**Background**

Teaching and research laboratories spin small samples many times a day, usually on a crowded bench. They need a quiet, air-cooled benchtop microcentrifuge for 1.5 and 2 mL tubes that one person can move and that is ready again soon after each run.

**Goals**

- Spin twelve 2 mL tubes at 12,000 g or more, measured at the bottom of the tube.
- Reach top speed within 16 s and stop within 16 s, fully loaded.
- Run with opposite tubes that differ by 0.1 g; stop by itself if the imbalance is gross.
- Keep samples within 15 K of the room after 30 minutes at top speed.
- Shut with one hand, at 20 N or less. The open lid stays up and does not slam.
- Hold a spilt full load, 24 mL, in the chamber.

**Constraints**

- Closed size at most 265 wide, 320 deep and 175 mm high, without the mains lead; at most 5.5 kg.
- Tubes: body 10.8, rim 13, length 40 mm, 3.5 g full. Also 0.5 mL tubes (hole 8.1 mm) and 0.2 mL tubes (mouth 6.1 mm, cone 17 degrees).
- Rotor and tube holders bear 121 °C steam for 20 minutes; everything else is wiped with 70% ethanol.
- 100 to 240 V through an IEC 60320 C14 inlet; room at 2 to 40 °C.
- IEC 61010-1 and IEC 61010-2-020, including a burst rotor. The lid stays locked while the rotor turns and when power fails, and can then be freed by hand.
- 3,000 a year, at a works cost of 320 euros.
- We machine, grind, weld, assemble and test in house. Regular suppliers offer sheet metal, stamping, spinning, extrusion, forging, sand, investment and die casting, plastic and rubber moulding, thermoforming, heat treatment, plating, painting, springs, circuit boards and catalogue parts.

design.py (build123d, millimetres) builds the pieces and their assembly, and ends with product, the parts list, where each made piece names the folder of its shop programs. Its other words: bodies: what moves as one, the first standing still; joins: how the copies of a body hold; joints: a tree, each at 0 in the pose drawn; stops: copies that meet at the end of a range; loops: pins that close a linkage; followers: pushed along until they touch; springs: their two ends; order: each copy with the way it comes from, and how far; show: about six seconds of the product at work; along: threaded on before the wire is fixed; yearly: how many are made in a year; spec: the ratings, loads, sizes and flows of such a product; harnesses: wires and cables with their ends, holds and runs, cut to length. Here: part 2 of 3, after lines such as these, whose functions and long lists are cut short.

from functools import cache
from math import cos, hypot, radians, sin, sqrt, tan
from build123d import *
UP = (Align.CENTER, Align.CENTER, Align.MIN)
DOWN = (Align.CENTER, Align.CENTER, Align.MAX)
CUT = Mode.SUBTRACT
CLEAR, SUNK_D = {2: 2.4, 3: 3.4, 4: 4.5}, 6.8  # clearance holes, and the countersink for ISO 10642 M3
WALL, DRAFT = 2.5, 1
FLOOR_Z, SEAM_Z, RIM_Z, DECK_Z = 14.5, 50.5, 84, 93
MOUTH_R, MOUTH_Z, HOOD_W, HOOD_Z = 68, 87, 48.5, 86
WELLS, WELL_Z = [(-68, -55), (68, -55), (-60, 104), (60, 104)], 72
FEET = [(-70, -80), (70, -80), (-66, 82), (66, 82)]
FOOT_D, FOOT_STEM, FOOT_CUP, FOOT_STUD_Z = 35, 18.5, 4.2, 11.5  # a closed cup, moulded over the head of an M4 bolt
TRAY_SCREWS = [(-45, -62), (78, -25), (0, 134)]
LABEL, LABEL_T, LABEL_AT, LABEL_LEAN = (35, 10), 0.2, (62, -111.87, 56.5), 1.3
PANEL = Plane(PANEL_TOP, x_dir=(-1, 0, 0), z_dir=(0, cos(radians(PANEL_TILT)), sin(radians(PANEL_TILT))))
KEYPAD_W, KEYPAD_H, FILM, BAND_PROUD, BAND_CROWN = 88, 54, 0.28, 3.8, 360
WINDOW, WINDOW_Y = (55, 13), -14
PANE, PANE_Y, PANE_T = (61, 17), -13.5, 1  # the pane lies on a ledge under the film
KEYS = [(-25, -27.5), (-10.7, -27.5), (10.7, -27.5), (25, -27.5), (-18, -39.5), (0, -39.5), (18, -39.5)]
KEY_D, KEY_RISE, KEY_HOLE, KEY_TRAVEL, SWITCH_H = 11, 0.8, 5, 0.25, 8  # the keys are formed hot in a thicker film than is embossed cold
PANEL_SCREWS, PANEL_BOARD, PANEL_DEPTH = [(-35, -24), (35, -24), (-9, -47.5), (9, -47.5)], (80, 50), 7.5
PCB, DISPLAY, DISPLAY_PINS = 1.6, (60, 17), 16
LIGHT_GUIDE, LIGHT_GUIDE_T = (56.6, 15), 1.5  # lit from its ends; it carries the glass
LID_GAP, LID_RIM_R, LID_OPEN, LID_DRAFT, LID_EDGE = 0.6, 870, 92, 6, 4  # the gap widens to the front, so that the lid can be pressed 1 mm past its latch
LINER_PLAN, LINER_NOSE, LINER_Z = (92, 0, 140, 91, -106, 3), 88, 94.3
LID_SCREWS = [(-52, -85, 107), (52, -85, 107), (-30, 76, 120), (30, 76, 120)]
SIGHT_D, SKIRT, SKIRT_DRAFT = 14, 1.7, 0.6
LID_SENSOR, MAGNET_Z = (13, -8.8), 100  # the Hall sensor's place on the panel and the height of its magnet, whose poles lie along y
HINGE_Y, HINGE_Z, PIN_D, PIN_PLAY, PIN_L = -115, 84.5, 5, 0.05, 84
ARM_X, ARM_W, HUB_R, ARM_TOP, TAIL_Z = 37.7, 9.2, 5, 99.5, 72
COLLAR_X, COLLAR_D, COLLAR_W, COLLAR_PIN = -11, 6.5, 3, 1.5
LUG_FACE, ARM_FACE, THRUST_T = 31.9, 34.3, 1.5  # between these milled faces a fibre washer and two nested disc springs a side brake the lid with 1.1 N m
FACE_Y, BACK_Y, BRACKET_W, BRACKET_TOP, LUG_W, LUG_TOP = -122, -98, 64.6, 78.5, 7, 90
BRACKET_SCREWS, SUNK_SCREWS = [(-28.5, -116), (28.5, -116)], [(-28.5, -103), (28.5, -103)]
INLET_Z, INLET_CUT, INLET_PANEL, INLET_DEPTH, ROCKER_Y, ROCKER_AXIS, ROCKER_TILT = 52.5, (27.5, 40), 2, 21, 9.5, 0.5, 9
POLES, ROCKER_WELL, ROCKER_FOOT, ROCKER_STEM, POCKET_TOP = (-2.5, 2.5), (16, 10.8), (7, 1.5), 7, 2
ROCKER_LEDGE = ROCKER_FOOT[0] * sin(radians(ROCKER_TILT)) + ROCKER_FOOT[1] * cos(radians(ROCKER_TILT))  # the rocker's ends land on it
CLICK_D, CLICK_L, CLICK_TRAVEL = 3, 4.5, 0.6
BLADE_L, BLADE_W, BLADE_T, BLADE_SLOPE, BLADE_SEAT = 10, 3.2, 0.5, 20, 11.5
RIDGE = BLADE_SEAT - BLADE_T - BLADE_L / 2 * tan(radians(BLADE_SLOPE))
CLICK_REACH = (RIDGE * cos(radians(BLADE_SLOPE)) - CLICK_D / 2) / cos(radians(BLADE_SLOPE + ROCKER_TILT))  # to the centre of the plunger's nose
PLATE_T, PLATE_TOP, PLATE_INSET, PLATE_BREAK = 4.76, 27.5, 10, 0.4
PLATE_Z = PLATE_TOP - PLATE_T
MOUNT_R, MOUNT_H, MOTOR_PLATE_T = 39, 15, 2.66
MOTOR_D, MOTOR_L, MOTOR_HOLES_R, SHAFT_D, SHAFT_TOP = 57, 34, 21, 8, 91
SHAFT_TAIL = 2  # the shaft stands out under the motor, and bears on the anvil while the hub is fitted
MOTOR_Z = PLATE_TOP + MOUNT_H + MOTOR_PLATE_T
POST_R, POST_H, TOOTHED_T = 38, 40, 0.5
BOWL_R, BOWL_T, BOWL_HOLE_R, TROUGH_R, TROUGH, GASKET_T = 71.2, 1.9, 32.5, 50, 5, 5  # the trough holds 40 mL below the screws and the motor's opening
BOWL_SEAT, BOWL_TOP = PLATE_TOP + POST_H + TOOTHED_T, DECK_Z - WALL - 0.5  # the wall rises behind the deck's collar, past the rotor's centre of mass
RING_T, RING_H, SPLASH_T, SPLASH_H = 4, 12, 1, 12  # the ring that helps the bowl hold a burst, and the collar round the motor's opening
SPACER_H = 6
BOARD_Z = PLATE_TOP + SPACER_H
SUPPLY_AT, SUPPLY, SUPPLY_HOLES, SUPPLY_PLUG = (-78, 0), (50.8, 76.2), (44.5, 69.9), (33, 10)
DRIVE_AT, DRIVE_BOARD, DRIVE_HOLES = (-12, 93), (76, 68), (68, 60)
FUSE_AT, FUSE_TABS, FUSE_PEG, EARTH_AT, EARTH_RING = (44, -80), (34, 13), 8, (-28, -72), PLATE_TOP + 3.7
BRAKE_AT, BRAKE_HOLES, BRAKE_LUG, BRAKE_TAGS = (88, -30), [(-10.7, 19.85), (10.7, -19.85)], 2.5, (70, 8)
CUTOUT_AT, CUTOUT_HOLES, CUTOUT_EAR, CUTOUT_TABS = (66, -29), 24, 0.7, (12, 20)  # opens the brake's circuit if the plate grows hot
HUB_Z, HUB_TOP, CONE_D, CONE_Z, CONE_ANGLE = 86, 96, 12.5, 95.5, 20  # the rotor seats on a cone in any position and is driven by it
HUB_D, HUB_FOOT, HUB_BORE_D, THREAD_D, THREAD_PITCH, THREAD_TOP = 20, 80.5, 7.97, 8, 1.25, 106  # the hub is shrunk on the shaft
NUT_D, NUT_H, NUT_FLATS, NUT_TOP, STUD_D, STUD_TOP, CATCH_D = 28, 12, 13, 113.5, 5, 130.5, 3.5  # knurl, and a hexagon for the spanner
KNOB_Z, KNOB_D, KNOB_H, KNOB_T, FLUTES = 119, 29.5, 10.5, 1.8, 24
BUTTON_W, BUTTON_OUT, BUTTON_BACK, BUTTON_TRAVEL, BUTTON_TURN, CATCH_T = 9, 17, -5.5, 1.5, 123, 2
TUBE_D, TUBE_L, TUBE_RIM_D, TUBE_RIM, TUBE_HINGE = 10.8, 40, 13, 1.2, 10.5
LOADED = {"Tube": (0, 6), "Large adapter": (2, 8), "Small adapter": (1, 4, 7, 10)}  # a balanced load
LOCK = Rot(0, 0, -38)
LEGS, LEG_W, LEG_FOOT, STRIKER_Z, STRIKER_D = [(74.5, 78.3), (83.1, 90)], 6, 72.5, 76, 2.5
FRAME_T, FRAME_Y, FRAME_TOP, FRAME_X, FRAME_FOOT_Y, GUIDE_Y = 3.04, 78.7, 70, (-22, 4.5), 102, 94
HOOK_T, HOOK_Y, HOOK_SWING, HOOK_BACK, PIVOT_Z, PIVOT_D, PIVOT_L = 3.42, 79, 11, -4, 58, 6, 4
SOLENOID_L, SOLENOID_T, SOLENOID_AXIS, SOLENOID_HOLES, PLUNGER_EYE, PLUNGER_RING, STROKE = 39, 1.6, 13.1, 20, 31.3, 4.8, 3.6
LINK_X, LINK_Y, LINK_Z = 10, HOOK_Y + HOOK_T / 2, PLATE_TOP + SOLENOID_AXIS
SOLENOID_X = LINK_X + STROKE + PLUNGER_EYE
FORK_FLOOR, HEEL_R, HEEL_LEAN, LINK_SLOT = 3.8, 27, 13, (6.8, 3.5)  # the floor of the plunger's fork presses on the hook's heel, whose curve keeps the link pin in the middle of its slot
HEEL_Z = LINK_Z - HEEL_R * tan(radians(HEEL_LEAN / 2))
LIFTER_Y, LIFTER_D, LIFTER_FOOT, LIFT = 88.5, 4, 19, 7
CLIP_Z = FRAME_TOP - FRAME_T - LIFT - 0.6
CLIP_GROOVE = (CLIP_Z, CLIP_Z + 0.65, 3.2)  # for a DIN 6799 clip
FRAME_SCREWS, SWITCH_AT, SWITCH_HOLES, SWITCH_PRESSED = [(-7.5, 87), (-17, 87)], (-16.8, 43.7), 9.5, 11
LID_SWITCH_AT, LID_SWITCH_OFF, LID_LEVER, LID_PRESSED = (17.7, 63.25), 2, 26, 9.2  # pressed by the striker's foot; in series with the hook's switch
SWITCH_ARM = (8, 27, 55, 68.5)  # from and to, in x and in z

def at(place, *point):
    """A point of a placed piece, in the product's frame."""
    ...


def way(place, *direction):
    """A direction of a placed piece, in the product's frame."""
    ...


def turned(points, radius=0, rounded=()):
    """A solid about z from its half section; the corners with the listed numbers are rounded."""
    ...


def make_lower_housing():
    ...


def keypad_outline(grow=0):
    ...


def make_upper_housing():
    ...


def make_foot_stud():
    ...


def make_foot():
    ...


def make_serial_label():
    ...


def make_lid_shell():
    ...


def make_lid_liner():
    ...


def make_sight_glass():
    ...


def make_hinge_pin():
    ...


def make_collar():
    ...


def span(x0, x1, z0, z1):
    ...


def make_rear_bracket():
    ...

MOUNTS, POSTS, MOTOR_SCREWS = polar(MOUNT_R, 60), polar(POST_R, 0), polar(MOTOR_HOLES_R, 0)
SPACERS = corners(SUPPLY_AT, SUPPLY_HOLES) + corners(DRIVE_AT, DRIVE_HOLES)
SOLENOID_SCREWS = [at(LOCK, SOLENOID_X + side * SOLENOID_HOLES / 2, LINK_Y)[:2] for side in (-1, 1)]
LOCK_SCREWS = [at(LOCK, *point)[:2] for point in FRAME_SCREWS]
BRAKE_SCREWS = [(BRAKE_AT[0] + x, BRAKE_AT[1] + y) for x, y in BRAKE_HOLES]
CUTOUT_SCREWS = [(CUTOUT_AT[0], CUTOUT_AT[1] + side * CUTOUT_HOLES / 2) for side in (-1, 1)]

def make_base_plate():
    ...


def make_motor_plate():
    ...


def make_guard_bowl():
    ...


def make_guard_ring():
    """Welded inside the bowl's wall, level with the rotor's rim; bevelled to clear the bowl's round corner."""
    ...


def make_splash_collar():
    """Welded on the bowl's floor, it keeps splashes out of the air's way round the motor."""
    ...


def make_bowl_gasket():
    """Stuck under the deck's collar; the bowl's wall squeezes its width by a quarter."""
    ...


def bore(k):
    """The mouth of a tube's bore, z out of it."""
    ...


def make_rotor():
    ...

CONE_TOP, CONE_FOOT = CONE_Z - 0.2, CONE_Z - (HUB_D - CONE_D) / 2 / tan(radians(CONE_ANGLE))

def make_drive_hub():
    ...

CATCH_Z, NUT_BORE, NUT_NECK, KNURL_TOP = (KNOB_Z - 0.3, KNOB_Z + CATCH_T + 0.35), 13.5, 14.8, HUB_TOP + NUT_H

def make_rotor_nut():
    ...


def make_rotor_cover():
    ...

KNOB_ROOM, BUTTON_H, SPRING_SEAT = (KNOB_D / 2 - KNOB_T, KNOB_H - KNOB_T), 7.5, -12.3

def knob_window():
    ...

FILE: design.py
def make_cover_knob():
    with BuildPart() as knob:
        with BuildSketch(Plane.XY.offset(KNOB_Z)):
            Circle(KNOB_D / 2)
        extrude(amount=KNOB_H, taper=DRAFT)
        with PolarLocations(KNOB_D / 2 + 0.9, FLUTES, 180 / FLUTES):
            with Locations((0, 0, KNOB_Z)):
                Cone(1.3, 1.65, KNOB_H, align=UP, mode=CUT)
        with BuildPart(mode=CUT) as room:
            with BuildSketch(Plane.XY.offset(KNOB_Z)):
                Circle(KNOB_ROOM[0])
            extrude(amount=KNOB_ROOM[1], taper=DRAFT)
            fillet(room.edges().sort_by(Axis.Z)[-1], KNOB_T / 2)
            with Locations(Location((SPRING_SEAT, 0, KNOB_Z), (0, DRAFT, 0))):  # the spring's seat
                Box(2, KNOB_D, 2 * KNOB_H, align=(Align.MAX, Align.CENTER, Align.CENTER), mode=CUT)
        with BuildSketch(Plane.XY.offset(KNOB_Z + KNOB_ROOM[1])):  # guides of button and spring; those of the spring also stop the button
            with Locations((-1.5, 0)), GridLocations(0, BUTTON_W + 1.6, 1, 2):
                Rectangle(13, 1.3)
            with Locations((BUTTON_BACK - BUTTON_TRAVEL + 0.05, 0)), GridLocations(0, 5.6, 1, 2):
                Rectangle(6.2, 1.3, align=(Align.MAX, Align.CENTER))
        extrude(amount=0.3 - KNOB_ROOM[1], taper=0.7)
        fillet(knob.edges(Select.LAST).filter_by_position(Axis.Z, KNOB_Z + KNOB_ROOM[1] - 0.1, KNOB_Z + KNOB_ROOM[1] + 0.1).filter_by(Axis.X), 0.4)
        add(knob_window(), mode=CUT)
        with Locations((0, 0, KNOB_Z + KNOB_H)):
            Hole(STUD_D / 2 + 0.3, KNOB_T)
    return knob.part


def make_cover_button():
    """A slotted plate that the spring presses into the neck of the nut's stud; spinning presses it harder."""
    with BuildPart() as button:
        with BuildSketch(Plane.XY.offset(KNOB_Z + 0.1)):
            with Locations((BUTTON_BACK, 0)):
                RectangleRounded(BUTTON_OUT - BUTTON_BACK, BUTTON_W, 0.8, align=(Align.MIN, Align.CENTER))
            with Locations((KNOB_ROOM[0] - 3, 0)):
                Rectangle(2.4, BUTTON_W + 3)  # ears that keep it in the knob when the cover is off
            with Locations((-CATCH_D / 2, 0)):
                SlotOverall(STUD_D + BUTTON_TRAVEL + 0.8, STUD_D + 0.6, align=(Align.MIN, Align.CENTER), mode=CUT)
        extrude(amount=CATCH_T)
        for x, thick, top in ((BUTTON_BACK + 0.8, 1.6, KNOB_ROOM[1] - 0.2), (BUTTON_OUT - 1.9, 3.8, BUTTON_H)):
            with BuildSketch(Plane.XY.offset(KNOB_Z + 0.1 + CATCH_T)):
                with Locations((x, 0)):
                    RectangleRounded(thick, BUTTON_W, 0.79)
            extrude(amount=top - CATCH_T - 0.1, taper=DRAFT)
    return button.part


def make_adapter_05():
    """Takes a 0.5 mL tube: hole 8.1."""
    r = TUBE_D / 2
    return turned([(4.1, TUBE_RIM - 0.5), (4.6, TUBE_RIM), (TUBE_RIM_D / 2, TUBE_RIM), (TUBE_RIM_D / 2, 0), (r, 0), (r - 0.2, -22), (3.8, -30), (0, -31), (0, -29.9), (2.7, -29.2), (3.92, -21.8)])


def make_adapter_02():
    """Takes a 0.2 mL tube: a cone of 17 degrees, 6.2 at its mouth."""
    r, mouth, deep = TUBE_D / 2, 3.1, 13
    tip = mouth - deep * tan(radians(8.5))
    return turned([(mouth, TUBE_RIM), (TUBE_RIM_D / 2, TUBE_RIM), (TUBE_RIM_D / 2, 0), (r, 0), (r - 0.07, -6.5), (tip + 2, TUBE_RIM - deep), (tip, TUBE_RIM - deep)])


# ---- Lid lock

NOSE_Z, PRESS_Z = STRIKER_Z + STRIKER_D / 2, SWITCH_AT[1] - 7
PRESS_X = SWITCH_AT[0] + 7.75 + 15.9 * tan(radians(12.5 - SWITCH_PRESSED))
SWITCH_SCREWS = [(SWITCH_AT[0], SWITCH_AT[1] + side * SWITCH_HOLES / 2) for side in (-1, 1)]
LID_SWITCH_SCREWS = [(LID_SWITCH_AT[0] + side * SWITCH_HOLES / 2, LID_SWITCH_AT[1]) for side in (-1, 1)]
SWITCH_SLOT, PIVOT_HOLE, RELIEF_Z = (4.4, CLEAR[2]), 4.1, FRAME_TOP - 2 * FRAME_T - 2


def hook_outline():
    """Nose and ramp above the pivot; below it the switch's cam, the solenoid's slot and heel, and the tail for release with a pen."""
    with BuildSketch() as outline:
        nose = [(HOOK_BACK, 64.8), (HOOK_BACK, NOSE_Z), (1.8, NOSE_Z), (1.8, NOSE_Z + 0.8), (-4, 86), (-10, 86), (-14, 78), (-14, 61), (-5.5, 52.5)]
        cam = [(-5.5, PRESS_Z + 4), (PRESS_X, PRESS_Z + 2), (PRESS_X, PRESS_Z - 2)]
        heel_foot = HEEL_Z - (FORK_FLOOR - 1.5) / tan(radians(HEEL_LEAN))
        tail = [(LINK_X + x, z) for x, z in ((-4.5, 34), (-4.5, FLOOR_Z + 0.5), (1.5, FLOOR_Z + 0.5), (1.5, heel_foot), (FORK_FLOOR, HEEL_Z), (FORK_FLOOR, 44))]
        Polygon(*nose, *cam, *tail, (5.5, 51), (5.5, 62.5), align=None)
        heel, *others = outline.vertices().sort_by_distance((LINK_X + FORK_FLOOR, HEEL_Z))
        fillet([v for v in others if v.X < 0 or v.Y < NOSE_Z - 1], 1.5)
        fillet(outline.vertices().sort_by_distance(heel)[0], HEEL_R)
        with Locations((LINK_X, LINK_Z - 1.1)):
            SlotOverall(*LINK_SLOT, rotation=90, mode=CUT)
    return outline.sketch


def make_lock_hook():
    with BuildPart() as hook:
        extrude(hook_outline(), HOOK_T, dir=(0, 0, 1))
        with Locations((0, PIVOT_Z)):
            Hole(PIVOT_D / 2)
    return hook.part


def switch_slots():
    """The two switches are set in these."""
    with BuildSketch() as slots:
        for places, turn in ((SWITCH_SCREWS, 0), (LID_SWITCH_SCREWS, 90)):
            with Locations(*places):
                SlotOverall(*SWITCH_SLOT, rotation=turn)
    return slots.sketch


FRAME_ARM = [(FRAME_X[1], SWITCH_ARM[2]), *span(*SWITCH_ARM)[1:], (SWITCH_ARM[0], RELIEF_Z), (FRAME_X[1], RELIEF_Z)]


def make_lock_frame():
    back, left, right = FRAME_Y - FRAME_T, *FRAME_X
    with BuildPart() as frame:
        with BuildSketch(Plane.YZ.offset(left)):
            for inset, mode in ((0, Mode.ADD), (FRAME_T, CUT)):
                with Locations((back + inset, (PLATE_TOP + FRAME_TOP) / 2)):
                    RectangleRounded(40, FRAME_TOP - PLATE_TOP - 2 * inset, 2 * FRAME_T - inset, align=(Align.MIN, Align.CENTER), mode=mode)
            Polygon((FRAME_FOOT_Y, 0), (130, 0), (130, 80), (GUIDE_Y, 80), (GUIDE_Y, PIVOT_Z), (FRAME_FOOT_Y, PIVOT_Z), align=None, mode=CUT)
        extrude(amount=right - left)
        with Locations((HOOK_BACK, back, RELIEF_Z)):  # the top flange is narrow; its edge stops the hook
            Box(30, 30, 10, align=(Align.MAX, Align.MIN, Align.MIN), mode=CUT)
        with Locations((0, LIFTER_Y, FRAME_TOP)):
            Hole(LIFTER_D / 2 + 0.15)
        with Locations(*FRAME_SCREWS):
            Hole(2)
        with BuildSketch(Plane.XZ.offset(-FRAME_Y)):
            Polygon(*FRAME_ARM, align=None)
        extrude(amount=FRAME_T)
        with BuildSketch(Plane.XZ.offset(-FRAME_Y)):
            add(switch_slots())
            with Locations((0, PIVOT_Z)):
                Circle(PIVOT_HOLE / 2)
        extrude(amount=FRAME_T, mode=CUT)
    return frame.part


def make_lifter():
    with BuildPart() as rod:
        with Locations((0, 0, LIFTER_FOOT)):
            Cylinder(LIFTER_D / 2, LEG_FOOT - LIFTER_FOOT, align=UP)
        chamfer(rod.edges().filter_by(GeomType.CIRCLE), 0.4)
        start, end, floor = CLIP_GROOVE
        with Locations((0, 0, start)):
            add(make_ring(floor, 2 * LIFTER_D, end - start), mode=CUT)
    return rod.part


SPRINGS = {  # wire, outside, active coils, free length, fitted length
    "Lifter spring": (0.7, 6.4, 18, 51, CLIP_Z - PLATE_TOP - FRAME_T),
    "Hook spring": (0.6, 12, 3, 17, SOLENOID_X - SOLENOID_L / 2 - LINK_X - PLUNGER_RING),
    "Button spring": (0.4, 4, 5, 10, BUTTON_BACK - SPRING_SEAT),
    "Rocker spring": (0.35, 2.8, 8, 7, POCKET_TOP + CLICK_REACH - CLICK_L),  # inside the bought inlet
}


def make_spring(name):
    """The room that the fitted coil takes."""
    wire, outside, _, _, fitted = SPRINGS[name]
    return make_ring(outside - 2 * wire, outside, fitted)


# ---- Keypad and boards

def make_keypad():
    with BuildPart() as film:
        with BuildSketch():
            add(keypad_outline())
            with Locations((0, WINDOW_Y)):
                Rectangle(*WINDOW, mode=CUT)
        extrude(amount=FILM)
        for z, mode in ((FILM, Mode.ADD), (0, CUT)):  # embossed keys
            with Locations(*[(x, y, z) for x, y in KEYS]):
                Cone(KEY_D / 2, KEY_D / 2 - KEY_RISE, KEY_RISE, align=UP, mode=mode)
    return film.part


def make_display_window():
    with BuildPart() as pane:
        with BuildSketch():
            RectangleRounded(*PANE, 1)
        extrude(amount=PANE_T)
    return pane.part


def make_light_guide():
    with BuildPart() as guide:
        with BuildSketch():
            RectangleRounded(*LIGHT_GUIDE, 1)
        extrude(amount=LIGHT_GUIDE_T)
    return guide.part


def make_drive_board():
    with BuildPart() as board:
        with BuildSketch():
            RectangleRounded(*DRIVE_BOARD, 2)
            with GridLocations(*DRIVE_HOLES, 2, 2):
                Circle(1.6, mode=CUT)
        extrude(amount=PCB)
    return board.part


PANEL_BOARD_Y = -2 - PANEL_BOARD[1] / 2


def on_panel_board(x, y):
    """A place on the panel, seen from the board's part side, which faces into the housing."""
    return -x, y - PANEL_BOARD_Y


def make_panel_board():
    with BuildPart() as board:
        with BuildSketch():
            RectangleRounded(*PANEL_BOARD, 6)
            with Locations(*[on_panel_board(*point) for point in PANEL_SCREWS]):
                Circle(1.6, mode=CUT)
        extrude(amount=PCB)
    return board.part


# ---- Bought parts: their outsides and mountings

def make_ring(bore_d, outside, height):
    with BuildPart() as ring:
        Cylinder(outside / 2, height, align=UP)
        if bore_d:
            Hole(bore_d / 2)
    return ring.part


def make_screw(d, length, head_d=0, head_h=0, socket=0):
    """Cap, pan or set screw, with a hexagon socket or else a cross recess."""
    with BuildPart() as screw:
        Cylinder(d / 2, length, align=DOWN)
        if head_d:
            Cylinder(head_d / 2, head_h, align=UP)
            fillet(screw.edges().sort_by(Axis.Z)[-1], 0.3 if socket else head_h / 2)
        with BuildSketch(Plane.XY.offset(head_h)):
            if socket:
                RegularPolygon(socket / 2, 6, major_radius=False)
            else:
                Rectangle(d, d / 5)
                Rectangle(d / 5, d)
        extrude(amount=-d / 2, mode=CUT)
    return screw.part


def make_sunk_screw():
    with BuildPart() as screw:
        add(make_screw(3, 12, socket=2))
        with BuildPart():
            Cone(1.5, 3.36, 1.86, align=DOWN)
            Hole(1.4)
    return screw.part


def make_hexagon(d, flats, height, stud=0):
    """A nut, or with a stud a male-female standoff."""
    with BuildPart() as part:
        with BuildSketch():
            RegularPolygon(flats / 2, 6, major_radius=False)
        extrude(amount=height)
        with Locations((0, 0, height)):
            Hole(d / 2, min(height - 1, 10) if stud else height)
        if stud:
            Cylinder(d / 2, stud, align=DOWN)
    return part.part


def make_clip():
    with BuildPart() as clip:
        add(make_ring(3.2, 7, 0.6))
        Box(4, 2.7, 2, align=(Align.MIN, Align.CENTER, Align.CENTER), mode=CUT)
    return clip.part


def make_disc_spring():
    """Drawn unloaded, its rim toward the fibre washer; fitted, each is squeezed from 0.75 to 0.62, and a nested pair springs its arm 0.2 outward. The pair is placed half of that way out."""
    return turned([(5, -0.75), (5, -0.25), (2.6, 0), (2.6, -0.5)])


def make_hook_pivot():
    with BuildPart() as screw:
        add(turned([(0, -8), (2, -8), (2, 0), (PIVOT_D / 2 - 0.02, 0), (PIVOT_D / 2 - 0.02, PIVOT_L), (5, PIVOT_L), (5, PIVOT_L + 1.5), (0, PIVOT_L + 1.5)]))
        with BuildSketch(Plane.XY.offset(PIVOT_L + 1.5)):
            RegularPolygon(1.5, 6, major_radius=False)
        extrude(amount=-2.5, mode=CUT)
    return screw.part


def make_rubber_mount():
    return turned([(0, -10), (2, -10), (2, 0), (7.5, 0), (7.5, MOUNT_H), (2, MOUNT_H), (2, MOUNT_H - 4), (0, MOUNT_H - 4)])


def make_motor():
    with BuildPart() as motor:
        Cylinder(MOTOR_D / 2, MOTOR_L, align=UP)
        chamfer(motor.edges().filter_by(GeomType.CIRCLE), 1)
        Hole(SHAFT_D / 2 + 0.02)
        with Locations(*MOTOR_SCREWS):
            Cylinder(2, 7, align=UP, mode=CUT)
    return motor.part


def make_motor_shaft():
    with BuildPart() as shaft:
        with Locations((0, 0, -SHAFT_TAIL)):
            Cylinder(SHAFT_D / 2, SHAFT_TOP - MOTOR_Z + SHAFT_TAIL, align=UP)
        chamfer(shaft.edges().filter_by(GeomType.CIRCLE), 0.5)
    return shaft.part


INLET_PINS = [(7, -6.3), (-7, -6.3), (0, -10.3)]  # IEC 60320 C14: line, neutral, earth
SWITCH_TABS = [(x, ROCKER_Y + y) for x in (6, -6) for y in (3.5, -3.5)]  # line and neutral in, then out: a pole's two tabs lie along its blade


def make_inlet():
    with BuildPart() as inlet:
        for size, radius, height in (((32.5, 43), 4.5, 1.5), ((27.5, 38.5), 2, 2.5), ((INLET_CUT[0] - 0.3, INLET_CUT[1] - 0.3), 1.8, -INLET_DEPTH)):
            with BuildSketch():
                RectangleRounded(*size, radius)
            extrude(amount=height)
        with BuildSketch(Plane.XY.offset(2.5)):
            with Locations((0, -8.3)):
                Polygon((-12.3, 8.3), (-12.3, -3.3), (-7.3, -8.3), (7.3, -8.3), (12.3, -3.3), (12.3, 8.3), align=None)
            with Locations(*INLET_PINS):
                Rectangle(2, 4, mode=CUT)
        extrude(amount=-16.5, mode=CUT)
        with Locations(*[(x, y, 2.5) for x, y in INLET_PINS[:2]]):
            Box(2, 4, 4, mode=CUT)
        with Locations((0, ROCKER_Y, 2.5)):
            Box(22, 16, 1, mode=CUT)
            Box(21, 15, 1)
        with Locations((0, ROCKER_Y, ROCKER_AXIS)):
            Box(*ROCKER_WELL, 2 * ROCKER_LEDGE, mode=CUT)
            Box(BLADE_L + 0.2, ROCKER_WELL[1], ROCKER_STEM + 1, align=DOWN, mode=CUT)
            with Locations(*[(0, y) for y in POLES]):
                Box(BLADE_L + 0.2, BLADE_W + 0.2, BLADE_SEAT, align=DOWN, mode=CUT)
            Cylinder(0.95, 13.2, rotation=(90, 0, 0), mode=CUT)
        with Locations(*[(x, y, -INLET_DEPTH) for x, y in INLET_PINS + SWITCH_TABS]):
            Box(0.8, 4.8, 7, align=DOWN)
        with BuildSketch(Plane.XZ):  # snaps behind the panel
            Polygon((13, -INLET_PANEL - 0.05), (14.4, -INLET_PANEL - 0.05), (13, -9), align=None)
            mirror(about=Plane.YZ)
        extrude(amount=4, both=True)
    return inlet.part


def make_rocker():
    end, under = ROCKER_FOOT
    with BuildPart() as rocker:
        with BuildSketch(Plane.XZ):
            Polygon((-7.2, 4.5), (0, 3.5), (7.2, 4.5), (end, -under), (-end, -under), align=None)
        extrude(amount=5.2, both=True)
        Cylinder(0.9, 13, rotation=(90, 0, 0))
        with Locations(*[(0, y, POCKET_TOP) for y in POLES]):
            Cylinder(CLICK_D / 2 + 0.8, POCKET_TOP + ROCKER_STEM, align=DOWN)
            Cylinder(CLICK_D / 2 + 0.05, POCKET_TOP + ROCKER_STEM, align=DOWN, mode=CUT)
    return rocker.part


def make_rocker_plunger():
    with BuildPart() as plunger:
        Cylinder(CLICK_D / 2, CLICK_L, align=UP)
        Sphere(CLICK_D / 2)
    return plunger.part


def make_contact_blade():
    with BuildPart() as blade:
        with BuildSketch(Plane.XZ):
            Polygon((0, -RIDGE), (0, -RIDGE - BLADE_T), (BLADE_L / 2, -BLADE_SEAT), (BLADE_L / 2, BLADE_T - BLADE_SEAT), align=None)
            mirror(about=Plane.YZ)
        extrude(amount=BLADE_W / 2, both=True)
    return blade.part


def make_power_supply():
    with BuildPart() as supply:
        Box(*SUPPLY, PCB, align=UP)
        with GridLocations(*SUPPLY_HOLES, 2, 2):
            Hole(1.6)
        with Locations((-6, 6, PCB)):
            Box(28, 22, 23.4, align=UP)  # transformer
        with Locations((-10, -15, PCB), (8, 23, PCB), (-8, 23, PCB)):
            Cylinder(5, 20, align=UP)
        with Locations((10, -14, PCB)):
            Box(12, 12, 16, align=UP)
        with Locations((0, -SUPPLY_PLUG[0], PCB), (0, SUPPLY_PLUG[0], PCB)):
            Box(12, 9, SUPPLY_PLUG[1], align=UP)  # VH headers
    return supply.part


def make_fuse_holder():
    with BuildPart() as holder:
        Box(26, 10, 14, align=UP)
        Box(FUSE_TABS[0] + 6, 10, 6, align=UP)
        with GridLocations(FUSE_TABS[0], 0, 2, 1):
            Box(0.8, 4.8, FUSE_TABS[1], align=UP)
        with Locations((FUSE_PEG, 0)):  # keeps it from turning
            Cylinder(1.5, 2.5, align=DOWN)
        Cylinder(1.5, 5, align=UP, mode=CUT)
    return holder.part


def make_cutout():
    with BuildPart() as thermostat:
        with BuildSketch():
            Circle(10.1)
            SlotCenterToCenter(CUTOUT_HOLES, 8, rotation=90)
            with GridLocations(0, CUTOUT_HOLES, 1, 2):
                Circle(CLEAR[3] / 2, mode=CUT)
        extrude(amount=CUTOUT_EAR)
        Cylinder(7.5, 11, align=UP)
        with GridLocations(0, CUTOUT_TABS[0], 1, 2):
            Box(6.3, 0.8, CUTOUT_TABS[1], align=UP)
    return thermostat.part


def make_brake_resistor():
    with BuildPart() as resistor:
        Box(14.2, 49, 14.8, align=UP)
        with Locations(*BRAKE_HOLES):
            Box(7.4, 9, BRAKE_LUG, align=UP)
            Hole(1.6)
        with Locations((0, 0, BRAKE_TAGS[1])):
            Cylinder(1, BRAKE_TAGS[0], rotation=(90, 0, 0))
    return resistor.part


def make_solenoid():
    with BuildPart() as frame:
        Box(SOLENOID_L, 28, 24, align=UP)
        with Locations((0, 0, SOLENOID_T)):
            Box(SOLENOID_L - 2 * SOLENOID_T, 28, 24, align=UP, mode=CUT)
        with Locations(Location((0, 0, SOLENOID_AXIS), (0, -90, 0))):
            Cylinder(10.5, 36)
            Cylinder(1.6, SOLENOID_L, mode=CUT)
            with Locations((0, 0, -7.8)):
                Cylinder(5.1, 30, align=UP, mode=CUT)
        with GridLocations(SOLENOID_HOLES, 0, 2, 1):
            Cylinder(1.5, SOLENOID_T, align=UP, mode=CUT)
    return frame.part


def make_plunger():
    """Drawn let out, with its eye at the origin and its body toward +x."""
    ring, end, tip = PLUNGER_RING, PLUNGER_EYE + 7.8, PLUNGER_EYE + 30.5
    with BuildPart() as plunger:
        add(turned([(0, -4.2), (5, -4.2), (5, ring - 0.6), (6.6, ring - 0.6), (6.6, ring), (5, ring), (5, end), (1.5, end), (1.5, tip), (0, tip)]), rotation=(0, 90, 0))
        with Locations((FORK_FLOOR - ring, 0, 0)):
            Box(2 * ring, HOOK_T + 0.4, 14, mode=CUT)
        Cylinder(1.5, 14, rotation=(90, 0, 0), mode=CUT)
    return plunger.part


def make_lock_switch():
    with BuildPart() as case:
        with Locations((0, 2.2, 0)):
            Box(19.8, 10.2, 6.4)
        with GridLocations(SWITCH_HOLES, 0, 2, 1):
            Hole(1.18)
        with Locations(*[(x, -6.1, 0) for x in (-8, 0.8, 8)]):
            Box(0.5, 6.4, 3.2)
        with Locations((-8.6, 7.6, 0)):
            Cylinder(0.65, 3.8, mode=CUT)
    return case.part


def make_switch_lever(reach):
    with BuildPart() as lever:
        Cylinder(0.6, 3.6)
        Box(reach, 0.3, 3.6, align=(Align.MIN, Align.CENTER, Align.CENTER))
    return lever.part


def make_key_switch():
    with BuildPart() as body:
        Box(6, 6, 3.5, align=UP)
        with Locations((0, 0, 3.5)):
            Hole(1.8, 1.3)
    return body.part


def make_display():
    with BuildPart() as glass:
        with Locations((0, 0, LIGHT_GUIDE_T)):
            Box(*DISPLAY, 2.8, align=UP)
        with Locations((0, DISPLAY[1] / 2, 0)), GridLocations(2.54, 0, DISPLAY_PINS, 1):
            Box(0.6, 0.6, 3, align=UP)
    return glass.part


def make_tube():
    r, tip = TUBE_D / 2, TUBE_RIM - TUBE_L
    with BuildPart() as tube:
        add(turned([(0, tip + r), (r, tip + r), (r, 0), (TUBE_RIM_D / 2, 0), (TUBE_RIM_D / 2, TUBE_RIM + 1.2), (0, TUBE_RIM + 1.2)]))
        with Locations((0, 0, tip + r)):
            Sphere(r)
        with Locations((0, 0, 0.3)):  # the cap's hinge
            Box(TUBE_HINGE, 4, 2.1, align=(Align.MIN, Align.CENTER, Align.MIN))
    return tube.part


# ---- Places

FLIP, ALONG_X, ALONG_Y, TO_REAR = Rot(180, 0, 0), Rot(0, 90, 0), Rot(-90, 0, 0), Rot(90, 0, 0)
HINGE, KNOB = Pos(0, HINGE_Y, HINGE_Z), Rot(0, 0, BUTTON_TURN)
INLET = Pos(0, FACE_Y, INLET_Z) * TO_REAR
ROCKER_PIVOT = INLET * Pos(0, ROCKER_Y, ROCKER_AXIS)
ROCKER = ROCKER_PIVOT * Rot(0, -ROCKER_TILT, 0)
SWITCH = LOCK * Plane((SWITCH_AT[0], FRAME_Y + 3.2, SWITCH_AT[1]), x_dir=(0, 0, -1), z_dir=(0, -1, 0)).location
LID_SWITCH = LOCK * Plane((LID_SWITCH_AT[0], FRAME_Y + LID_SWITCH_OFF + 3.2, LID_SWITCH_AT[1]), x_dir=(-1, 0, 0), z_dir=(0, 1, 0)).location
FOOT_STUD, FRONT = Pos(0, 0, FOOT_STUD_Z) * FLIP, PANEL.location
HINGE_SIDES = [HINGE * Rot(0, side * 90, 0) for side in (-1, 1)]
BEHIND = FRONT * Pos(0, 0, -PANEL_DEPTH)
LINK = LOCK * Pos(LINK_X, LINK_Y, LINK_Z)
SPRING_LINE = {
    "Lifter spring": LOCK * Pos(0, LIFTER_Y, PLATE_TOP + FRAME_T),
    "Hook spring": LINK * Pos(PLUNGER_RING, 0, 0) * ALONG_X,
    "Button spring": KNOB * Pos(SPRING_SEAT, 0, KNOB_Z + 2.1) * ALONG_X,
}

if __name__ == "__main__":
    pan_m2, pan_m2_long, pan_m3, pan_m4, pan_m4_short = make_screw(2, 12, 4, 1.6), make_screw(2, 16, 4, 1.6), make_screw(3, 6, 5.6, 2.4), make_screw(4, 8, 8, 3.1), make_screw(4, 6, 8, 3.1)
    tray_screw, foot_stud, cap_screw = make_screw(4, 12, 8, 3.1), make_foot_stud(), make_screw(3, 12, 5.5, 3, 2.5)
    case_screw, washer, standoff, thin_nut = make_screw(3.5, 13, 6.6, 2.9), make_ring(3.2, 7, 0.5), make_hexagon(3, 5.5, PANEL_DEPTH - WALL), make_hexagon(3, 5.5, 1.5)
    foot, mount, post, spacer, nut = make_foot(), make_rubber_mount(), make_hexagon(4, 7, POST_H, 8), make_hexagon(3, 5.5, SPACER_H, 6), make_hexagon(4, 7, 3.2)
    key_switch, key_button, disc_spring = make_key_switch(), make_ring(0, 3.5, SWITCH_H - 2.7), make_disc_spring()
    sunk_screw, pan_m3_long, lock_washer = make_sunk_screw(), make_screw(3, 8, 5.6, 2.4), make_ring(3.1, 6.2, 0.8)
    toothed_washer, thrust_washer, switch_nut = make_ring(4.3, 8, TOOTHED_T), make_ring(5.3, 10, THRUST_T), make_hexagon(2, 4, 1.6)
    lock_switch, switch_spacer = make_lock_switch(), make_ring(2.2, 4, LID_SWITCH_OFF)
    rocker_spring, rocker_plunger, blade = make_spring("Rocker spring"), make_rocker_plunger(), make_contact_blade()
    tube, adapter_05, adapter_02 = make_tube(), make_adapter_05(), make_adapter_02()
    assembly = Compound(children=[
        Pos(0, 0, PLATE_Z) * make_base_plate(),  # Base plate-1
        Location() * make_lower_housing(),  # Lower housing-1
        Location() * make_upper_housing(),  # Upper housing-1
        *[Pos(x, y, FLOOR_Z) * FLIP * tray_screw for x, y in TRAY_SCREWS],  # Tray screw
        *[Pos(x, y, WELL_Z - 2) * FLIP * case_screw for x, y in WELLS],  # Housing screw
        *[Pos(x, y, 0) * foot for x, y in FEET],  # Suction foot
        *[Pos(x, y, 0) * FOOT_STUD * foot_stud for x, y in FEET],  # Foot stud
        Location(LABEL_AT, (90 - LABEL_LEAN, 0, 0)) * make_serial_label(),  # Serial label-1
        Location() * make_rear_bracket(),  # Rear bracket-1
        *[Pos(x, y, PLATE_Z - 0.5) * washer for x, y in BRACKET_SCREWS + SOLENOID_SCREWS],  # Washer
        *[Pos(x, y, PLATE_Z - 1.3) * lock_washer for x, y in BRACKET_SCREWS + SOLENOID_SCREWS],  # Lock washer
        *[Pos(x, y, PLATE_Z - 1.3) * FLIP * cap_screw for x, y in BRACKET_SCREWS],  # Bracket screw
        *[Pos(x, y, PLATE_Z + 0.05) * FLIP * sunk_screw for x, y in SUNK_SCREWS],  # Sunk screw
        INLET * make_inlet(),  # Mains inlet-1
        ROCKER * make_rocker(),  # Rocker-1
        *[ROCKER * Pos(0, y, POCKET_TOP) * FLIP * rocker_spring for y in POLES],  # Rocker spring
        *[ROCKER * Pos(0, y, -CLICK_REACH) * rocker_plunger for y in POLES],  # Rocker plunger
        *[ROCKER_PIVOT * Pos(0, y, 0) * blade for y in POLES],  # Contact blade
        Pos(*FUSE_AT, PLATE_TOP) * make_fuse_holder(),  # Fuse holder-1
        Pos(*FUSE_AT, PLATE_Z) * FLIP * pan_m3_long,  # Fuse holder screw-1
        Pos(*EARTH_AT, PLATE_Z) * FLIP * make_screw(4, 16, 8, 3.1),  # Earth stud-1
        *[Pos(*EARTH_AT, z) * toothed_washer for z in (PLATE_TOP, EARTH_RING + 0.8)],  # Earth washer
        *[Pos(*EARTH_AT, z + TOOTHED_T) * nut for z in (PLATE_TOP, EARTH_RING + 0.8)],  # Earth nut
        Pos(*BRAKE_AT, PLATE_TOP) * make_brake_resistor(),  # Brake resistor-1
        *[Pos(x, y, PLATE_TOP + BRAKE_LUG) * pan_m3 for x, y in BRAKE_SCREWS],  # Resistor screw
        Pos(*CUTOUT_AT, PLATE_TOP) * make_cutout(),  # Brake cut-out-1
        *[Pos(x, y, PLATE_TOP + CUTOUT_EAR) * pan_m3 for x, y in CUTOUT_SCREWS],  # Cut-out screw
        *[Pos(x, y, PLATE_TOP) * spacer for x, y in SPACERS],  # Spacer
        Pos(*SUPPLY_AT, BOARD_Z) * make_power_supply(),  # Power supply-1

        Pos(*DRIVE_AT, BOARD_Z) * make_drive_board(),  # Drive board-1
        *[Pos(x, y, BOARD_Z + PCB) * pan_m3 for x, y in SPACERS],  # Board screw
        *[Pos(x, y, PLATE_TOP) * mount for x, y in MOUNTS],  # Rubber mount
        Pos(0, 0, PLATE_TOP + MOUNT_H) * make_motor_plate(),  # Motor plate-1
        *[Pos(x, y, MOTOR_Z) * pan_m4_short for x, y in MOUNTS],  # Mount screw, thread lock
        Pos(0, 0, MOTOR_Z) * make_motor(),  # Motor-1
        Pos(0, 0, MOTOR_Z) * make_motor_shaft(),  # Motor shaft-1
        *[Pos(x, y, PLATE_TOP + MOUNT_H) * FLIP * pan_m4 for x, y in MOTOR_SCREWS],  # Motor screw, thread lock
        *[Pos(x, y, PLATE_TOP) * post for x, y in POSTS],  # Bowl post
        *[Pos(x, y, PLATE_TOP + POST_H) * toothed_washer for x, y in POSTS],  # Bowl washer
        Location() * make_guard_bowl(),  # Guard bowl-1
        Pos(0, 0, MOUTH_Z - GASKET_T - 0.2 - RING_H) * make_guard_ring(),  # Guard ring-1
        Pos(0, 0, BOWL_SEAT + BOWL_T) * make_splash_collar(),  # Splash collar-1
        *[Pos(x, y, BOWL_SEAT + BOWL_T) * pan_m4 for x, y in POSTS],  # Bowl screw
        Pos(0, 0, MOUTH_Z) * make_bowl_gasket(),  # Bowl gasket-1
        Location() * make_drive_hub(),  # Drive hub-1
        Location() * make_rotor(),  # Rotor-1
        Location() * make_rotor_nut(),  # Rotor nut-1
        KNOB * make_rotor_cover(),  # Rotor cover-1
        KNOB * make_cover_knob(),  # Cover knob-1
        KNOB * make_cover_button(),  # Cover button-1
        SPRING_LINE["Button spring"] * make_spring("Button spring"),  # Button spring-1
        *[bore(k) * tube for k in LOADED["Tube"]],  # Tube
        *[bore(k) * adapter_05 for k in LOADED["Large adapter"]],  # Large adapter
        *[bore(k) * adapter_02 for k in LOADED["Small adapter"]],  # Small adapter
        LOCK * make_lock_frame(),  # Lock frame-1
        *[Pos(x, y, PLATE_Z) * FLIP * pan_m4 for x, y in LOCK_SCREWS],  # Lock screw, thread lock
        LOCK * Pos(0, HOOK_Y + HOOK_T, 0) * TO_REAR * make_lock_hook(),  # Lock hook-1
        LOCK * Pos(0, FRAME_Y, PIVOT_Z) * ALONG_Y * make_hook_pivot(),  # Hook pivot-1
        LOCK * Pos(0, FRAME_Y, PIVOT_Z) * ALONG_Y * make_ring(PIVOT_D, 12, HOOK_Y - FRAME_Y),  # Hook shim-1
        LOCK * Pos(0, FRAME_Y - FRAME_T, PIVOT_Z) * TO_REAR * nut,  # Pivot nut, thread lock-1
        LOCK * Pos(SOLENOID_X, LINK_Y, PLATE_TOP) * make_solenoid(),  # Solenoid-1
        LINK * make_plunger(),  # Solenoid plunger-1
        LINK * Pos(0, -5, 0) * ALONG_Y * make_ring(1.8, 3.08, 10),  # Link pin-1
        SPRING_LINE["Hook spring"] * make_spring("Hook spring"),  # Hook spring-1
        *[Pos(x, y, PLATE_Z - 1.3) * FLIP * pan_m3_long for x, y in SOLENOID_SCREWS],  # Solenoid screw
        LOCK * Pos(0, LIFTER_Y, 0) * make_lifter(),  # Lifter-1
        LOCK * Location((0, LIFTER_Y, CLIP_Z), (0, 0, -90)) * make_clip(),  # Lifter clip-1
        SPRING_LINE["Lifter spring"] * make_spring("Lifter spring"),  # Lifter spring-1
        SWITCH * lock_switch,  # Lock switch-1
        SWITCH * Location((-8.6, 7.6, 0), (0, 0, 12.5 - SWITCH_PRESSED)) * make_switch_lever(16),  # Switch lever-1
        *[LOCK * Pos(x, FRAME_Y + 6.4, z) * ALONG_Y * pan_m2 for x, z in SWITCH_SCREWS],  # Switch screw
        LID_SWITCH * lock_switch,  # Lid switch-1
        LID_SWITCH * Location((-8.6, 7.6, 0), (0, 0, 12.5 - LID_PRESSED)) * make_switch_lever(LID_LEVER),  # Lid switch lever-1
        *[LOCK * Pos(x, FRAME_Y, z) * ALONG_Y * switch_spacer for x, z in LID_SWITCH_SCREWS],  # Switch spacer
        *[LOCK * Pos(x, FRAME_Y + LID_SWITCH_OFF + 6.4, z) * ALONG_Y * pan_m2_long for x, z in LID_SWITCH_SCREWS],  # Lid switch screw
        *[LOCK * Pos(x, FRAME_Y - FRAME_T, z) * TO_REAR * switch_nut for x, z in SWITCH_SCREWS + LID_SWITCH_SCREWS],  # Switch nut, thread lock
        FRONT * make_keypad(),  # Keypad-1
        FRONT * Pos(0, PANE_Y, -PANE_T) * make_display_window(),  # Display window-1
        BEHIND * Location((0, PANEL_BOARD_Y, 0), (0, 180, 0)) * make_panel_board(),  # Panel board-1
        BEHIND * Pos(0, WINDOW_Y, 0) * make_light_guide(),  # Light guide-1
        BEHIND * Pos(0, WINDOW_Y, 0) * make_display(),  # Display-1
        *[BEHIND * Pos(x, y, 0) * key_switch for x, y in KEYS],  # Key switch
        *[BEHIND * Pos(x, y, 2.7) * key_button for x, y in KEYS],  # Key button
        *[FRONT * Pos(x, y, -0.05) * sunk_screw for x, y in PANEL_SCREWS],  # Panel screw
        *[BEHIND * Pos(x, y, 0) * standoff for x, y in PANEL_SCREWS],  # Panel standoff
        *[BEHIND * Pos(x, y, -PCB) * FLIP * lock_washer for x, y in PANEL_SCREWS],  # Panel washer
        *[BEHIND * Pos(x, y, -PCB - 0.8) * FLIP * thin_nut for x, y in PANEL_SCREWS],  # Panel nut
        Location() * make_lid_shell(),  # Lid shell-1
        Location() * make_lid_liner(),  # Lid liner-1
        Location() * make_sight_glass(),  # Sight glass-1
        Location((-LID_SENSOR[0], LINER_NOSE + SKIRT + 0.06, MAGNET_Z), (-90 - SKIRT_DRAFT, 0, 0)) * make_ring(0, 10, 5),  # Lid magnet-1
        *[Pos(x, y, z - 2) * FLIP * case_screw for x, y, z in LID_SCREWS],  # Lid screw
        LOCK * Pos(0, LEGS[0][0] + 0.6, STRIKER_Z) * ALONG_Y * make_ring(0, STRIKER_D, 14),  # Striker pin-1
        HINGE * ALONG_X * make_hinge_pin(),  # Hinge pin-1
        *[side * Pos(0, 0, LUG_FACE) * thrust_washer for side in HINGE_SIDES],  # Friction washer
        *[side * Pos(0, 0, ARM_FACE - nest) * disc_spring for nest in (0.4, -0.1) for side in HINGE_SIDES],  # Disc spring
        HINGE * Pos(COLLAR_X, 0, 0) * ALONG_X * make_collar(),  # Collar-1
        HINGE * Pos(COLLAR_X, 3, 0) * TO_REAR * make_ring(0.8, COLLAR_PIN + 0.08, 6),  # Collar pin-1
        HINGE * Pos(-ARM_X, -PIN_D / 2 - 2.7, 0) * TO_REAR * make_screw(3, 3, socket=1.5),  # Hinge screw, thread lock-1
    ])

# ---- Product

def made(material, finish, **more):
    return {"material": material, "finish": finish, **more}


def unit(name, material, finish, grams, **more):
    return {"bought": name, "material": material, "finish": finish, "grams": grams, **more}


def thread(male, d, start, end):
    return {"male": male, "d": d, "pitch": {3: 0.5, 4: 0.7, THREAD_D: THREAD_PITCH}[d], "from": list(start), "to": list(end)}


def copies(name, count):
    return [f"{name}-{k + 1}" for k in range(count)]


WHITE, BLACK, STEEL = "#e6e6e8 plastic", "black paint", "stainless steel"
MADE = {
    "Base plate": made("mild steel S235", "black zinc steel"),
    "Lower housing": made("PC-ABS V0", "#8b908f plastic"),
    "Upper housing": made("PC-ABS V0", WHITE),
    "Suction foot": made("rubber NBR", "black rubber"),
    "Serial label": made("PET", "white plastic"),
    "Rear bracket": made("aluminium A380", BLACK),
    "Drive board": made("FR4", "green circuit board"),
    "Motor plate": made("steel DC01", "zinc steel"),
    "Guard bowl": made("steel DC01", "dark grey paint"),
    "Guard ring": made("mild steel S235", "dark grey paint"),
    "Splash collar": made("steel DC01", "dark grey paint"),
    "Bowl gasket": made("foam", "grey foam"),
    "Drive hub": made("stainless steel 303", STEEL, threads=[thread(True, THREAD_D, (0, 0, CONE_TOP + 2), (0, 0, THREAD_TOP))]),
    "Rotor": made("aluminium 7075-T6", "black anodised aluminium"),
    "Rotor nut": made("stainless steel 303", STEEL, threads=[thread(False, THREAD_D, (0, 0, HUB_TOP), (0, 0, HUB_TOP + NUT_BORE - 2.5))]),
    "Rotor cover": made("PC", "clear"),
    "Cover knob": made("PC", "#d2d2d2 plastic"),
    "Cover button": made("acetal (POM)", "#e8902c plastic"),
    "Large adapter": made("PP medical", "white plastic"),
    "Small adapter": made("PP medical", "white plastic"),
    "Lock frame": made("mild steel S235", "zinc steel"),
    "Lock hook": made("stainless steel 304", STEEL),
    "Lifter": made("stainless steel 303", STEEL),
    **{name: made("stainless steel 304" if name == "Button spring" else "spring steel", "steel") for name in SPRING_LINE},
    "Keypad": made("PET", "#b4b6b8 plastic"),
    "Display window": made("PC", "clear"),
    "Light guide": made("PC", "white plastic"),
    "Panel board": made("FR4", "green circuit board"),
    "Lid shell": made("PC-ABS V0", WHITE),
    "Lid liner": made("aluminium A380", BLACK),
    "Sight glass": made("PC", "clear"),
    "Hinge pin": made("stainless steel 420", STEEL),
    "Collar": made("stainless steel 303", STEEL),
}
STANDARD = {
    "Tray screw": "ISO7045 M4x12", "Earth stud": "ISO7045 M4x16", "Foot stud": "ISO4017 M4x16", "Bowl screw": "ISO7045 M4x8", "Resistor screw": "ISO7045 M3x6", "Cut-out screw": "ISO7045 M3x6",
    "Board screw": "ISO7045 M3x6", "Solenoid screw": "ISO7045 M3x8", "Fuse holder screw": "ISO7045 M3x8", "Switch screw": "ISO7045 M2x12", "Lid switch screw": "ISO7045 M2x16",
    "Housing screw": "TAPPING 3.5x13", "Lid screw": "TAPPING 3.5x13", "Panel screw": "ISO10642 M3x12", "Panel nut": "ISO4035 M3", "Washer": "ISO7089 M3", "Sunk screw": "ISO10642 M3x12",
    "Earth nut": "ISO4032 M4", "Lifter clip": "DIN6799 3.2", "Striker pin": "ISO2338 2.5x14", "Lid magnet": "MAGNET 10x5",
    "Motor screw, thread lock": "ISO7045 M4x8", "Mount screw, thread lock": "ISO7045 M4x6", "Lock screw, thread lock": "ISO7045 M4x8",
    "Pivot nut, thread lock": "ISO4032 M4", "Switch nut, thread lock": "ISO4032 M2",
}
INLET_NAME = f"IEC appliance inlet with switch, C14, 10 A, snap-in, 2 mm, earth pin down, rocker 3 N, on springs of 1.3 N/mm, free length {SPRINGS['Rocker spring'][3]}"
MOTOR_NAME = "brushless motor 24 V 100 W, 15000 rpm, Hall sensors, 57 x 34, shaft 8, double-ended"
SOLENOID_NAME, SWITCH_NAME = "pull or push solenoid 24 V, 12 W, frame 39 x 28 x 24, stroke 10, without spring", "microswitch with plain lever, 19.8 x 10.2 x 6.4, 5 A, solder tags"
KEY_NAME, LID_SWITCH_NAME = "tactile switch 6 x 6, 8 high, 1.6 N, leads not drawn", "microswitch with long lever, 19.8 x 10.2 x 6.4, 5 A, solder tags"
UNITS = {
    "Bracket screw": {"bought": "ISO4762 M3x12", "finish": STEEL},
    "Hinge screw, thread lock": {"bought": "ISO4026 M3x3", "finish": STEEL},
    "Mains inlet": unit(INLET_NAME, "pa6", "black plastic", 22),
    "Rocker": unit(INLET_NAME, "pc", "black plastic", 1.5),
    "Rocker spring": unit(INLET_NAME, "spring steel", "steel", 0.06),
    "Rocker plunger": unit(INLET_NAME, "pa66", "white plastic", 0.04),
    "Contact blade": unit(INLET_NAME, "brass", "silver-plated", 0.13),
    "Fuse holder": unit("covered fuse holder with fuse 5 x 20, T3.15A 250 V, tabs 4.8", "pa6", "black plastic", 5, threads=[thread(False, 3, (0, 0, 0), (0, 0, 5))]),
    "Power supply": unit("open frame power supply 100 to 240 V to 24 V, 5 A, 120 W, 76.2 x 50.8, peak 150 W for 10 s", "circuit board", "green circuit board", 130),
    "Spacer": unit("brass board spacer M3, 6 high, with 6 mm stud", "brass", "brass", 1.3,
                   threads=[thread(True, 3, (0, 0, 0), (0, 0, -6)), thread(False, 3, (0, 0, SPACER_H), (0, 0, 1))]),
    "Panel standoff": unit("brass hexagon standoff M3 x 5, tapped through", "brass", "brass", 0.88, threads=[thread(False, 3, (0, 0, 0), (0, 0, PANEL_DEPTH - WALL))]),
    "Switch spacer": unit("round spacer M2 x 2, bore 2.2, outside 4, brass", "brass", "brass", 0.15),
    "Hook pivot": unit("low-head socket shoulder screw 6 x 4, M4, 12.9", "alloy steel 12.9", "blackened steel", 2.4, threads=[thread(True, 4, (0, 0, -1.5), (0, 0, -8))]),
    "Hook shim": unit("shim ring 6 x 12 x 0.3, steel, DIN 988", "steel", "steel", 0.2),
    "Collar pin": unit("coiled spring pin 1.5 x 6, stainless", "stainless steel 301", STEEL, 0.06),
    "Link pin": unit("coiled spring pin 3 x 10, stainless", "stainless steel 301", STEEL, 0.36),
    **{name: unit("toothed lock washer DIN 6797 A 4.3", "spring steel", "zinc steel", 0.12) for name in ("Earth washer", "Bowl washer")},  # they bite through paint and plating to earth
    "Friction washer": unit("fibre washer 5.3 x 10 x 1.5, black", "phenolic laminate", "black plastic", 0.11),
    "Disc spring": unit("disc spring DIN 2093 A, 10 x 5.2 x 0.5, 325 N", "spring steel 51CrV4", "blackened steel", 0.22, flexible=True),
    "Brake resistor": unit("aluminium-housed wirewound resistor 8.2 ohm, 50 W, holes 39.7 x 21.4", "aluminium", "aluminium", 32),
    "Brake cut-out": unit("bimetal disc thermostat in its bracket, opens at 70 C, 10 A, tabs 6.3", "phenolic", "black plastic", 6),
    **{name: unit("spring lock washer DIN 127 B 3, stainless", "stainless steel 301", STEEL, 0.11) for name in ("Lock washer", "Panel washer")},
    "Bowl post": unit("male-female hexagon standoff M4 x 40 + 8, 7 across flats, steel", "zinc steel", "zinc steel", 12.5,
                      threads=[thread(True, 4, (0, 0, 0), (0, 0, -8)), thread(False, 4, (0, 0, POST_H), (0, 0, POST_H - 10))]),
    "Rubber mount": unit("rubber buffer mount 15 x 15 M4, stud 10 mm and tapped hole, 70 Shore A, 130 N/mm or more", "rubber", "black rubber", 7.6,
                         threads=[thread(True, 4, (0, 0, 0), (0, 0, -10)), thread(False, 4, (0, 0, MOUNT_H), (0, 0, MOUNT_H - 4))]),
    "Motor": unit(MOTOR_NAME, "steel", "aluminium", 430, threads=[thread(False, 4, (x, y, 0), (x, y, 7)) for x, y in MOTOR_SCREWS]),
    "Motor shaft": unit(MOTOR_NAME, "steel", "steel", 19),
    "Solenoid": unit(SOLENOID_NAME, "zinc steel", "zinc steel", 95, threads=[thread(False, 3, (x, 0, 0), (x, 0, SOLENOID_T)) for x in (-SOLENOID_HOLES / 2, SOLENOID_HOLES / 2)]),
    "Solenoid plunger": unit(SOLENOID_NAME, "steel", "steel", 25),
    "Lock switch": unit(SWITCH_NAME, "pbt", "black plastic", 1.6),
    "Switch lever": unit(SWITCH_NAME, "stainless steel 301", STEEL, 0.15),
    "Lid switch": unit(LID_SWITCH_NAME, "pbt", "black plastic", 1.6),
    "Lid switch lever": unit(LID_SWITCH_NAME, "stainless steel 301", STEEL, 0.25),
    "Key switch": unit(KEY_NAME, "pa6", "black plastic", 0.25),
    "Key button": unit(KEY_NAME, "pom", "grey plastic", 0.06),
    "Display": unit("segment LCD glass 5 digits, 16 pins at 2.54, 60 x 17", "glass", "#62b89a plastic", 7),
    "Tube": unit("microcentrifuge tube 2 mL, filled", "PP", "clear", 3.5, prop=True),
}

LOCK_PULL, LOCK_PUSH, LOCK_IN, LOCK_OUT, UPWARD, DOWNWARD = way(LOCK, 1, 0, 0), way(LOCK, -1, 0, 0), way(LOCK, 0, -1, 0), way(LOCK, 0, 1, 0), (0, 0, 1), (0, 0, -1)
OUTWARD, INWARD, KNOB_WAY = way(FRONT, 0, 0, 1), way(FRONT, 0, 0, -1), way(KNOB, -1, 0, 0)
LOADS = {f"{name}-{n}": k for name, places in LOADED.items() for n, k in enumerate(places, 1)}
NUT_TURNS, COVER_LIFT, ROTOR_LIFT, TUBE_OUT = 360 * (THREAD_TOP - HUB_TOP) / THREAD_PITCH, 70, 40, 38
LID_NOSE, LID_BROW = (0, 114.8, 114.9), (0, 90, 133.7)  # where the hand lifts the lid, and where it presses it shut
HINGE_BRAKE = ["Disc spring-1", "Disc spring-3", ["Disc spring-1", "Friction washer-1"]]  # a nested pair; the second pair bears the same force from the other side
CLICKS = [[f"Rocker plunger-{n}", f"Contact blade-{n}"] for n in (1, 2)]
LID_AJAR = 3  # from here on the striker is clear of hook and lifter
OPENED = {"hook": HOOK_SWING, "lid": LID_OPEN}
UNCOVERED = {**OPENED, "button": BUTTON_TRAVEL, "cover": COVER_LIFT}


def joint(name, kind, on, point, axis, travel=None, **more):
    return {"name": name, "type": kind, "on": on, "moves": name, "at": point, "axis": axis, **({"range": [0, travel]} if travel else {}), **more}


def put(names, source=UPWARD, travel=40, **more):
    return {"put": [names] if isinstance(names, str) else names, "from": source, "travel": travel, **more}


def group(name, first, *steps):
    return {"group": name, "steps": [{"put": [first] if isinstance(first, str) else first}, *steps]}


def spring(name, fixed, moving):
    line = SPRING_LINE[name]
    return {"copy": f"{name}-1", "from": [fixed, at(line, 0, 0, 0)], "to": [moving, at(line, 0, 0, SPRINGS[name][4])]}


def act(name, moves, start, end, grip, point, by, curve, hold="Lower housing-1", **more):
    return {"act": name, "joint": moves, "from": start, "to": end, "grip": grip, "at": point, "hold": hold, "by": by, "curve": curve, "source": "worked", **more}


def tags(on, out, by="solder", **pins):
    """Wires on the tags of a bought unit."""
    return {"on": on, "by": by, "at": tuple(sum(map(Vector, pins.values()), Vector()) / len(pins)), "out": out, "pins": pins}


def inlet_tabs(out=(0, 1, 0), by="spade 4.8", **pins):
    return tags("Mains inlet-1", out, by, **{name: at(INLET, *point, -INLET_DEPTH - 4) for name, point in pins.items()})


def fuse_tab(side):
    return tags("Fuse holder-1", UPWARD, "spade 4.8", L=(FUSE_AT[0] + side * FUSE_TABS[0] / 2, FUSE_AT[1], PLATE_TOP + FUSE_TABS[1] - 3))


def brake_tag(side):
    return tags("Brake resistor-1", UPWARD, R=(BRAKE_AT[0], BRAKE_AT[1] + side * (BRAKE_TAGS[0] / 2 - 2), PLATE_TOP + BRAKE_TAGS[1] + 1))


def cutout_tab(side):
    return tags("Brake cut-out-1", (-side, 0, 0), "flag 6.3", T=(CUTOUT_AT[0], CUTOUT_AT[1] + side * CUTOUT_TABS[0] / 2, PLATE_TOP + CUTOUT_TABS[1] - 4))


def supply_plug(side, pins):
    return {"on": "Power supply-1", "by": f"JST VH {pins}", "at": (SUPPLY_AT[0], side * SUPPLY_PLUG[0], BOARD_Z + PCB + SUPPLY_PLUG[1]), "out": UPWARD, "row": (1, 0, 0)}


def motor_lead(angle):
    turn = Rot(0, 0, angle)
    return {"on": "Motor-1", "by": "lead", "at": at(turn, MOTOR_D / 2, 0, MOTOR_Z + 8), "out": way(turn, 1, 0, 0), "row": way(turn, 0, 1, 0)}


def drive_plug(ref):
    return {"board": "Drive board-1", "ref": ref}
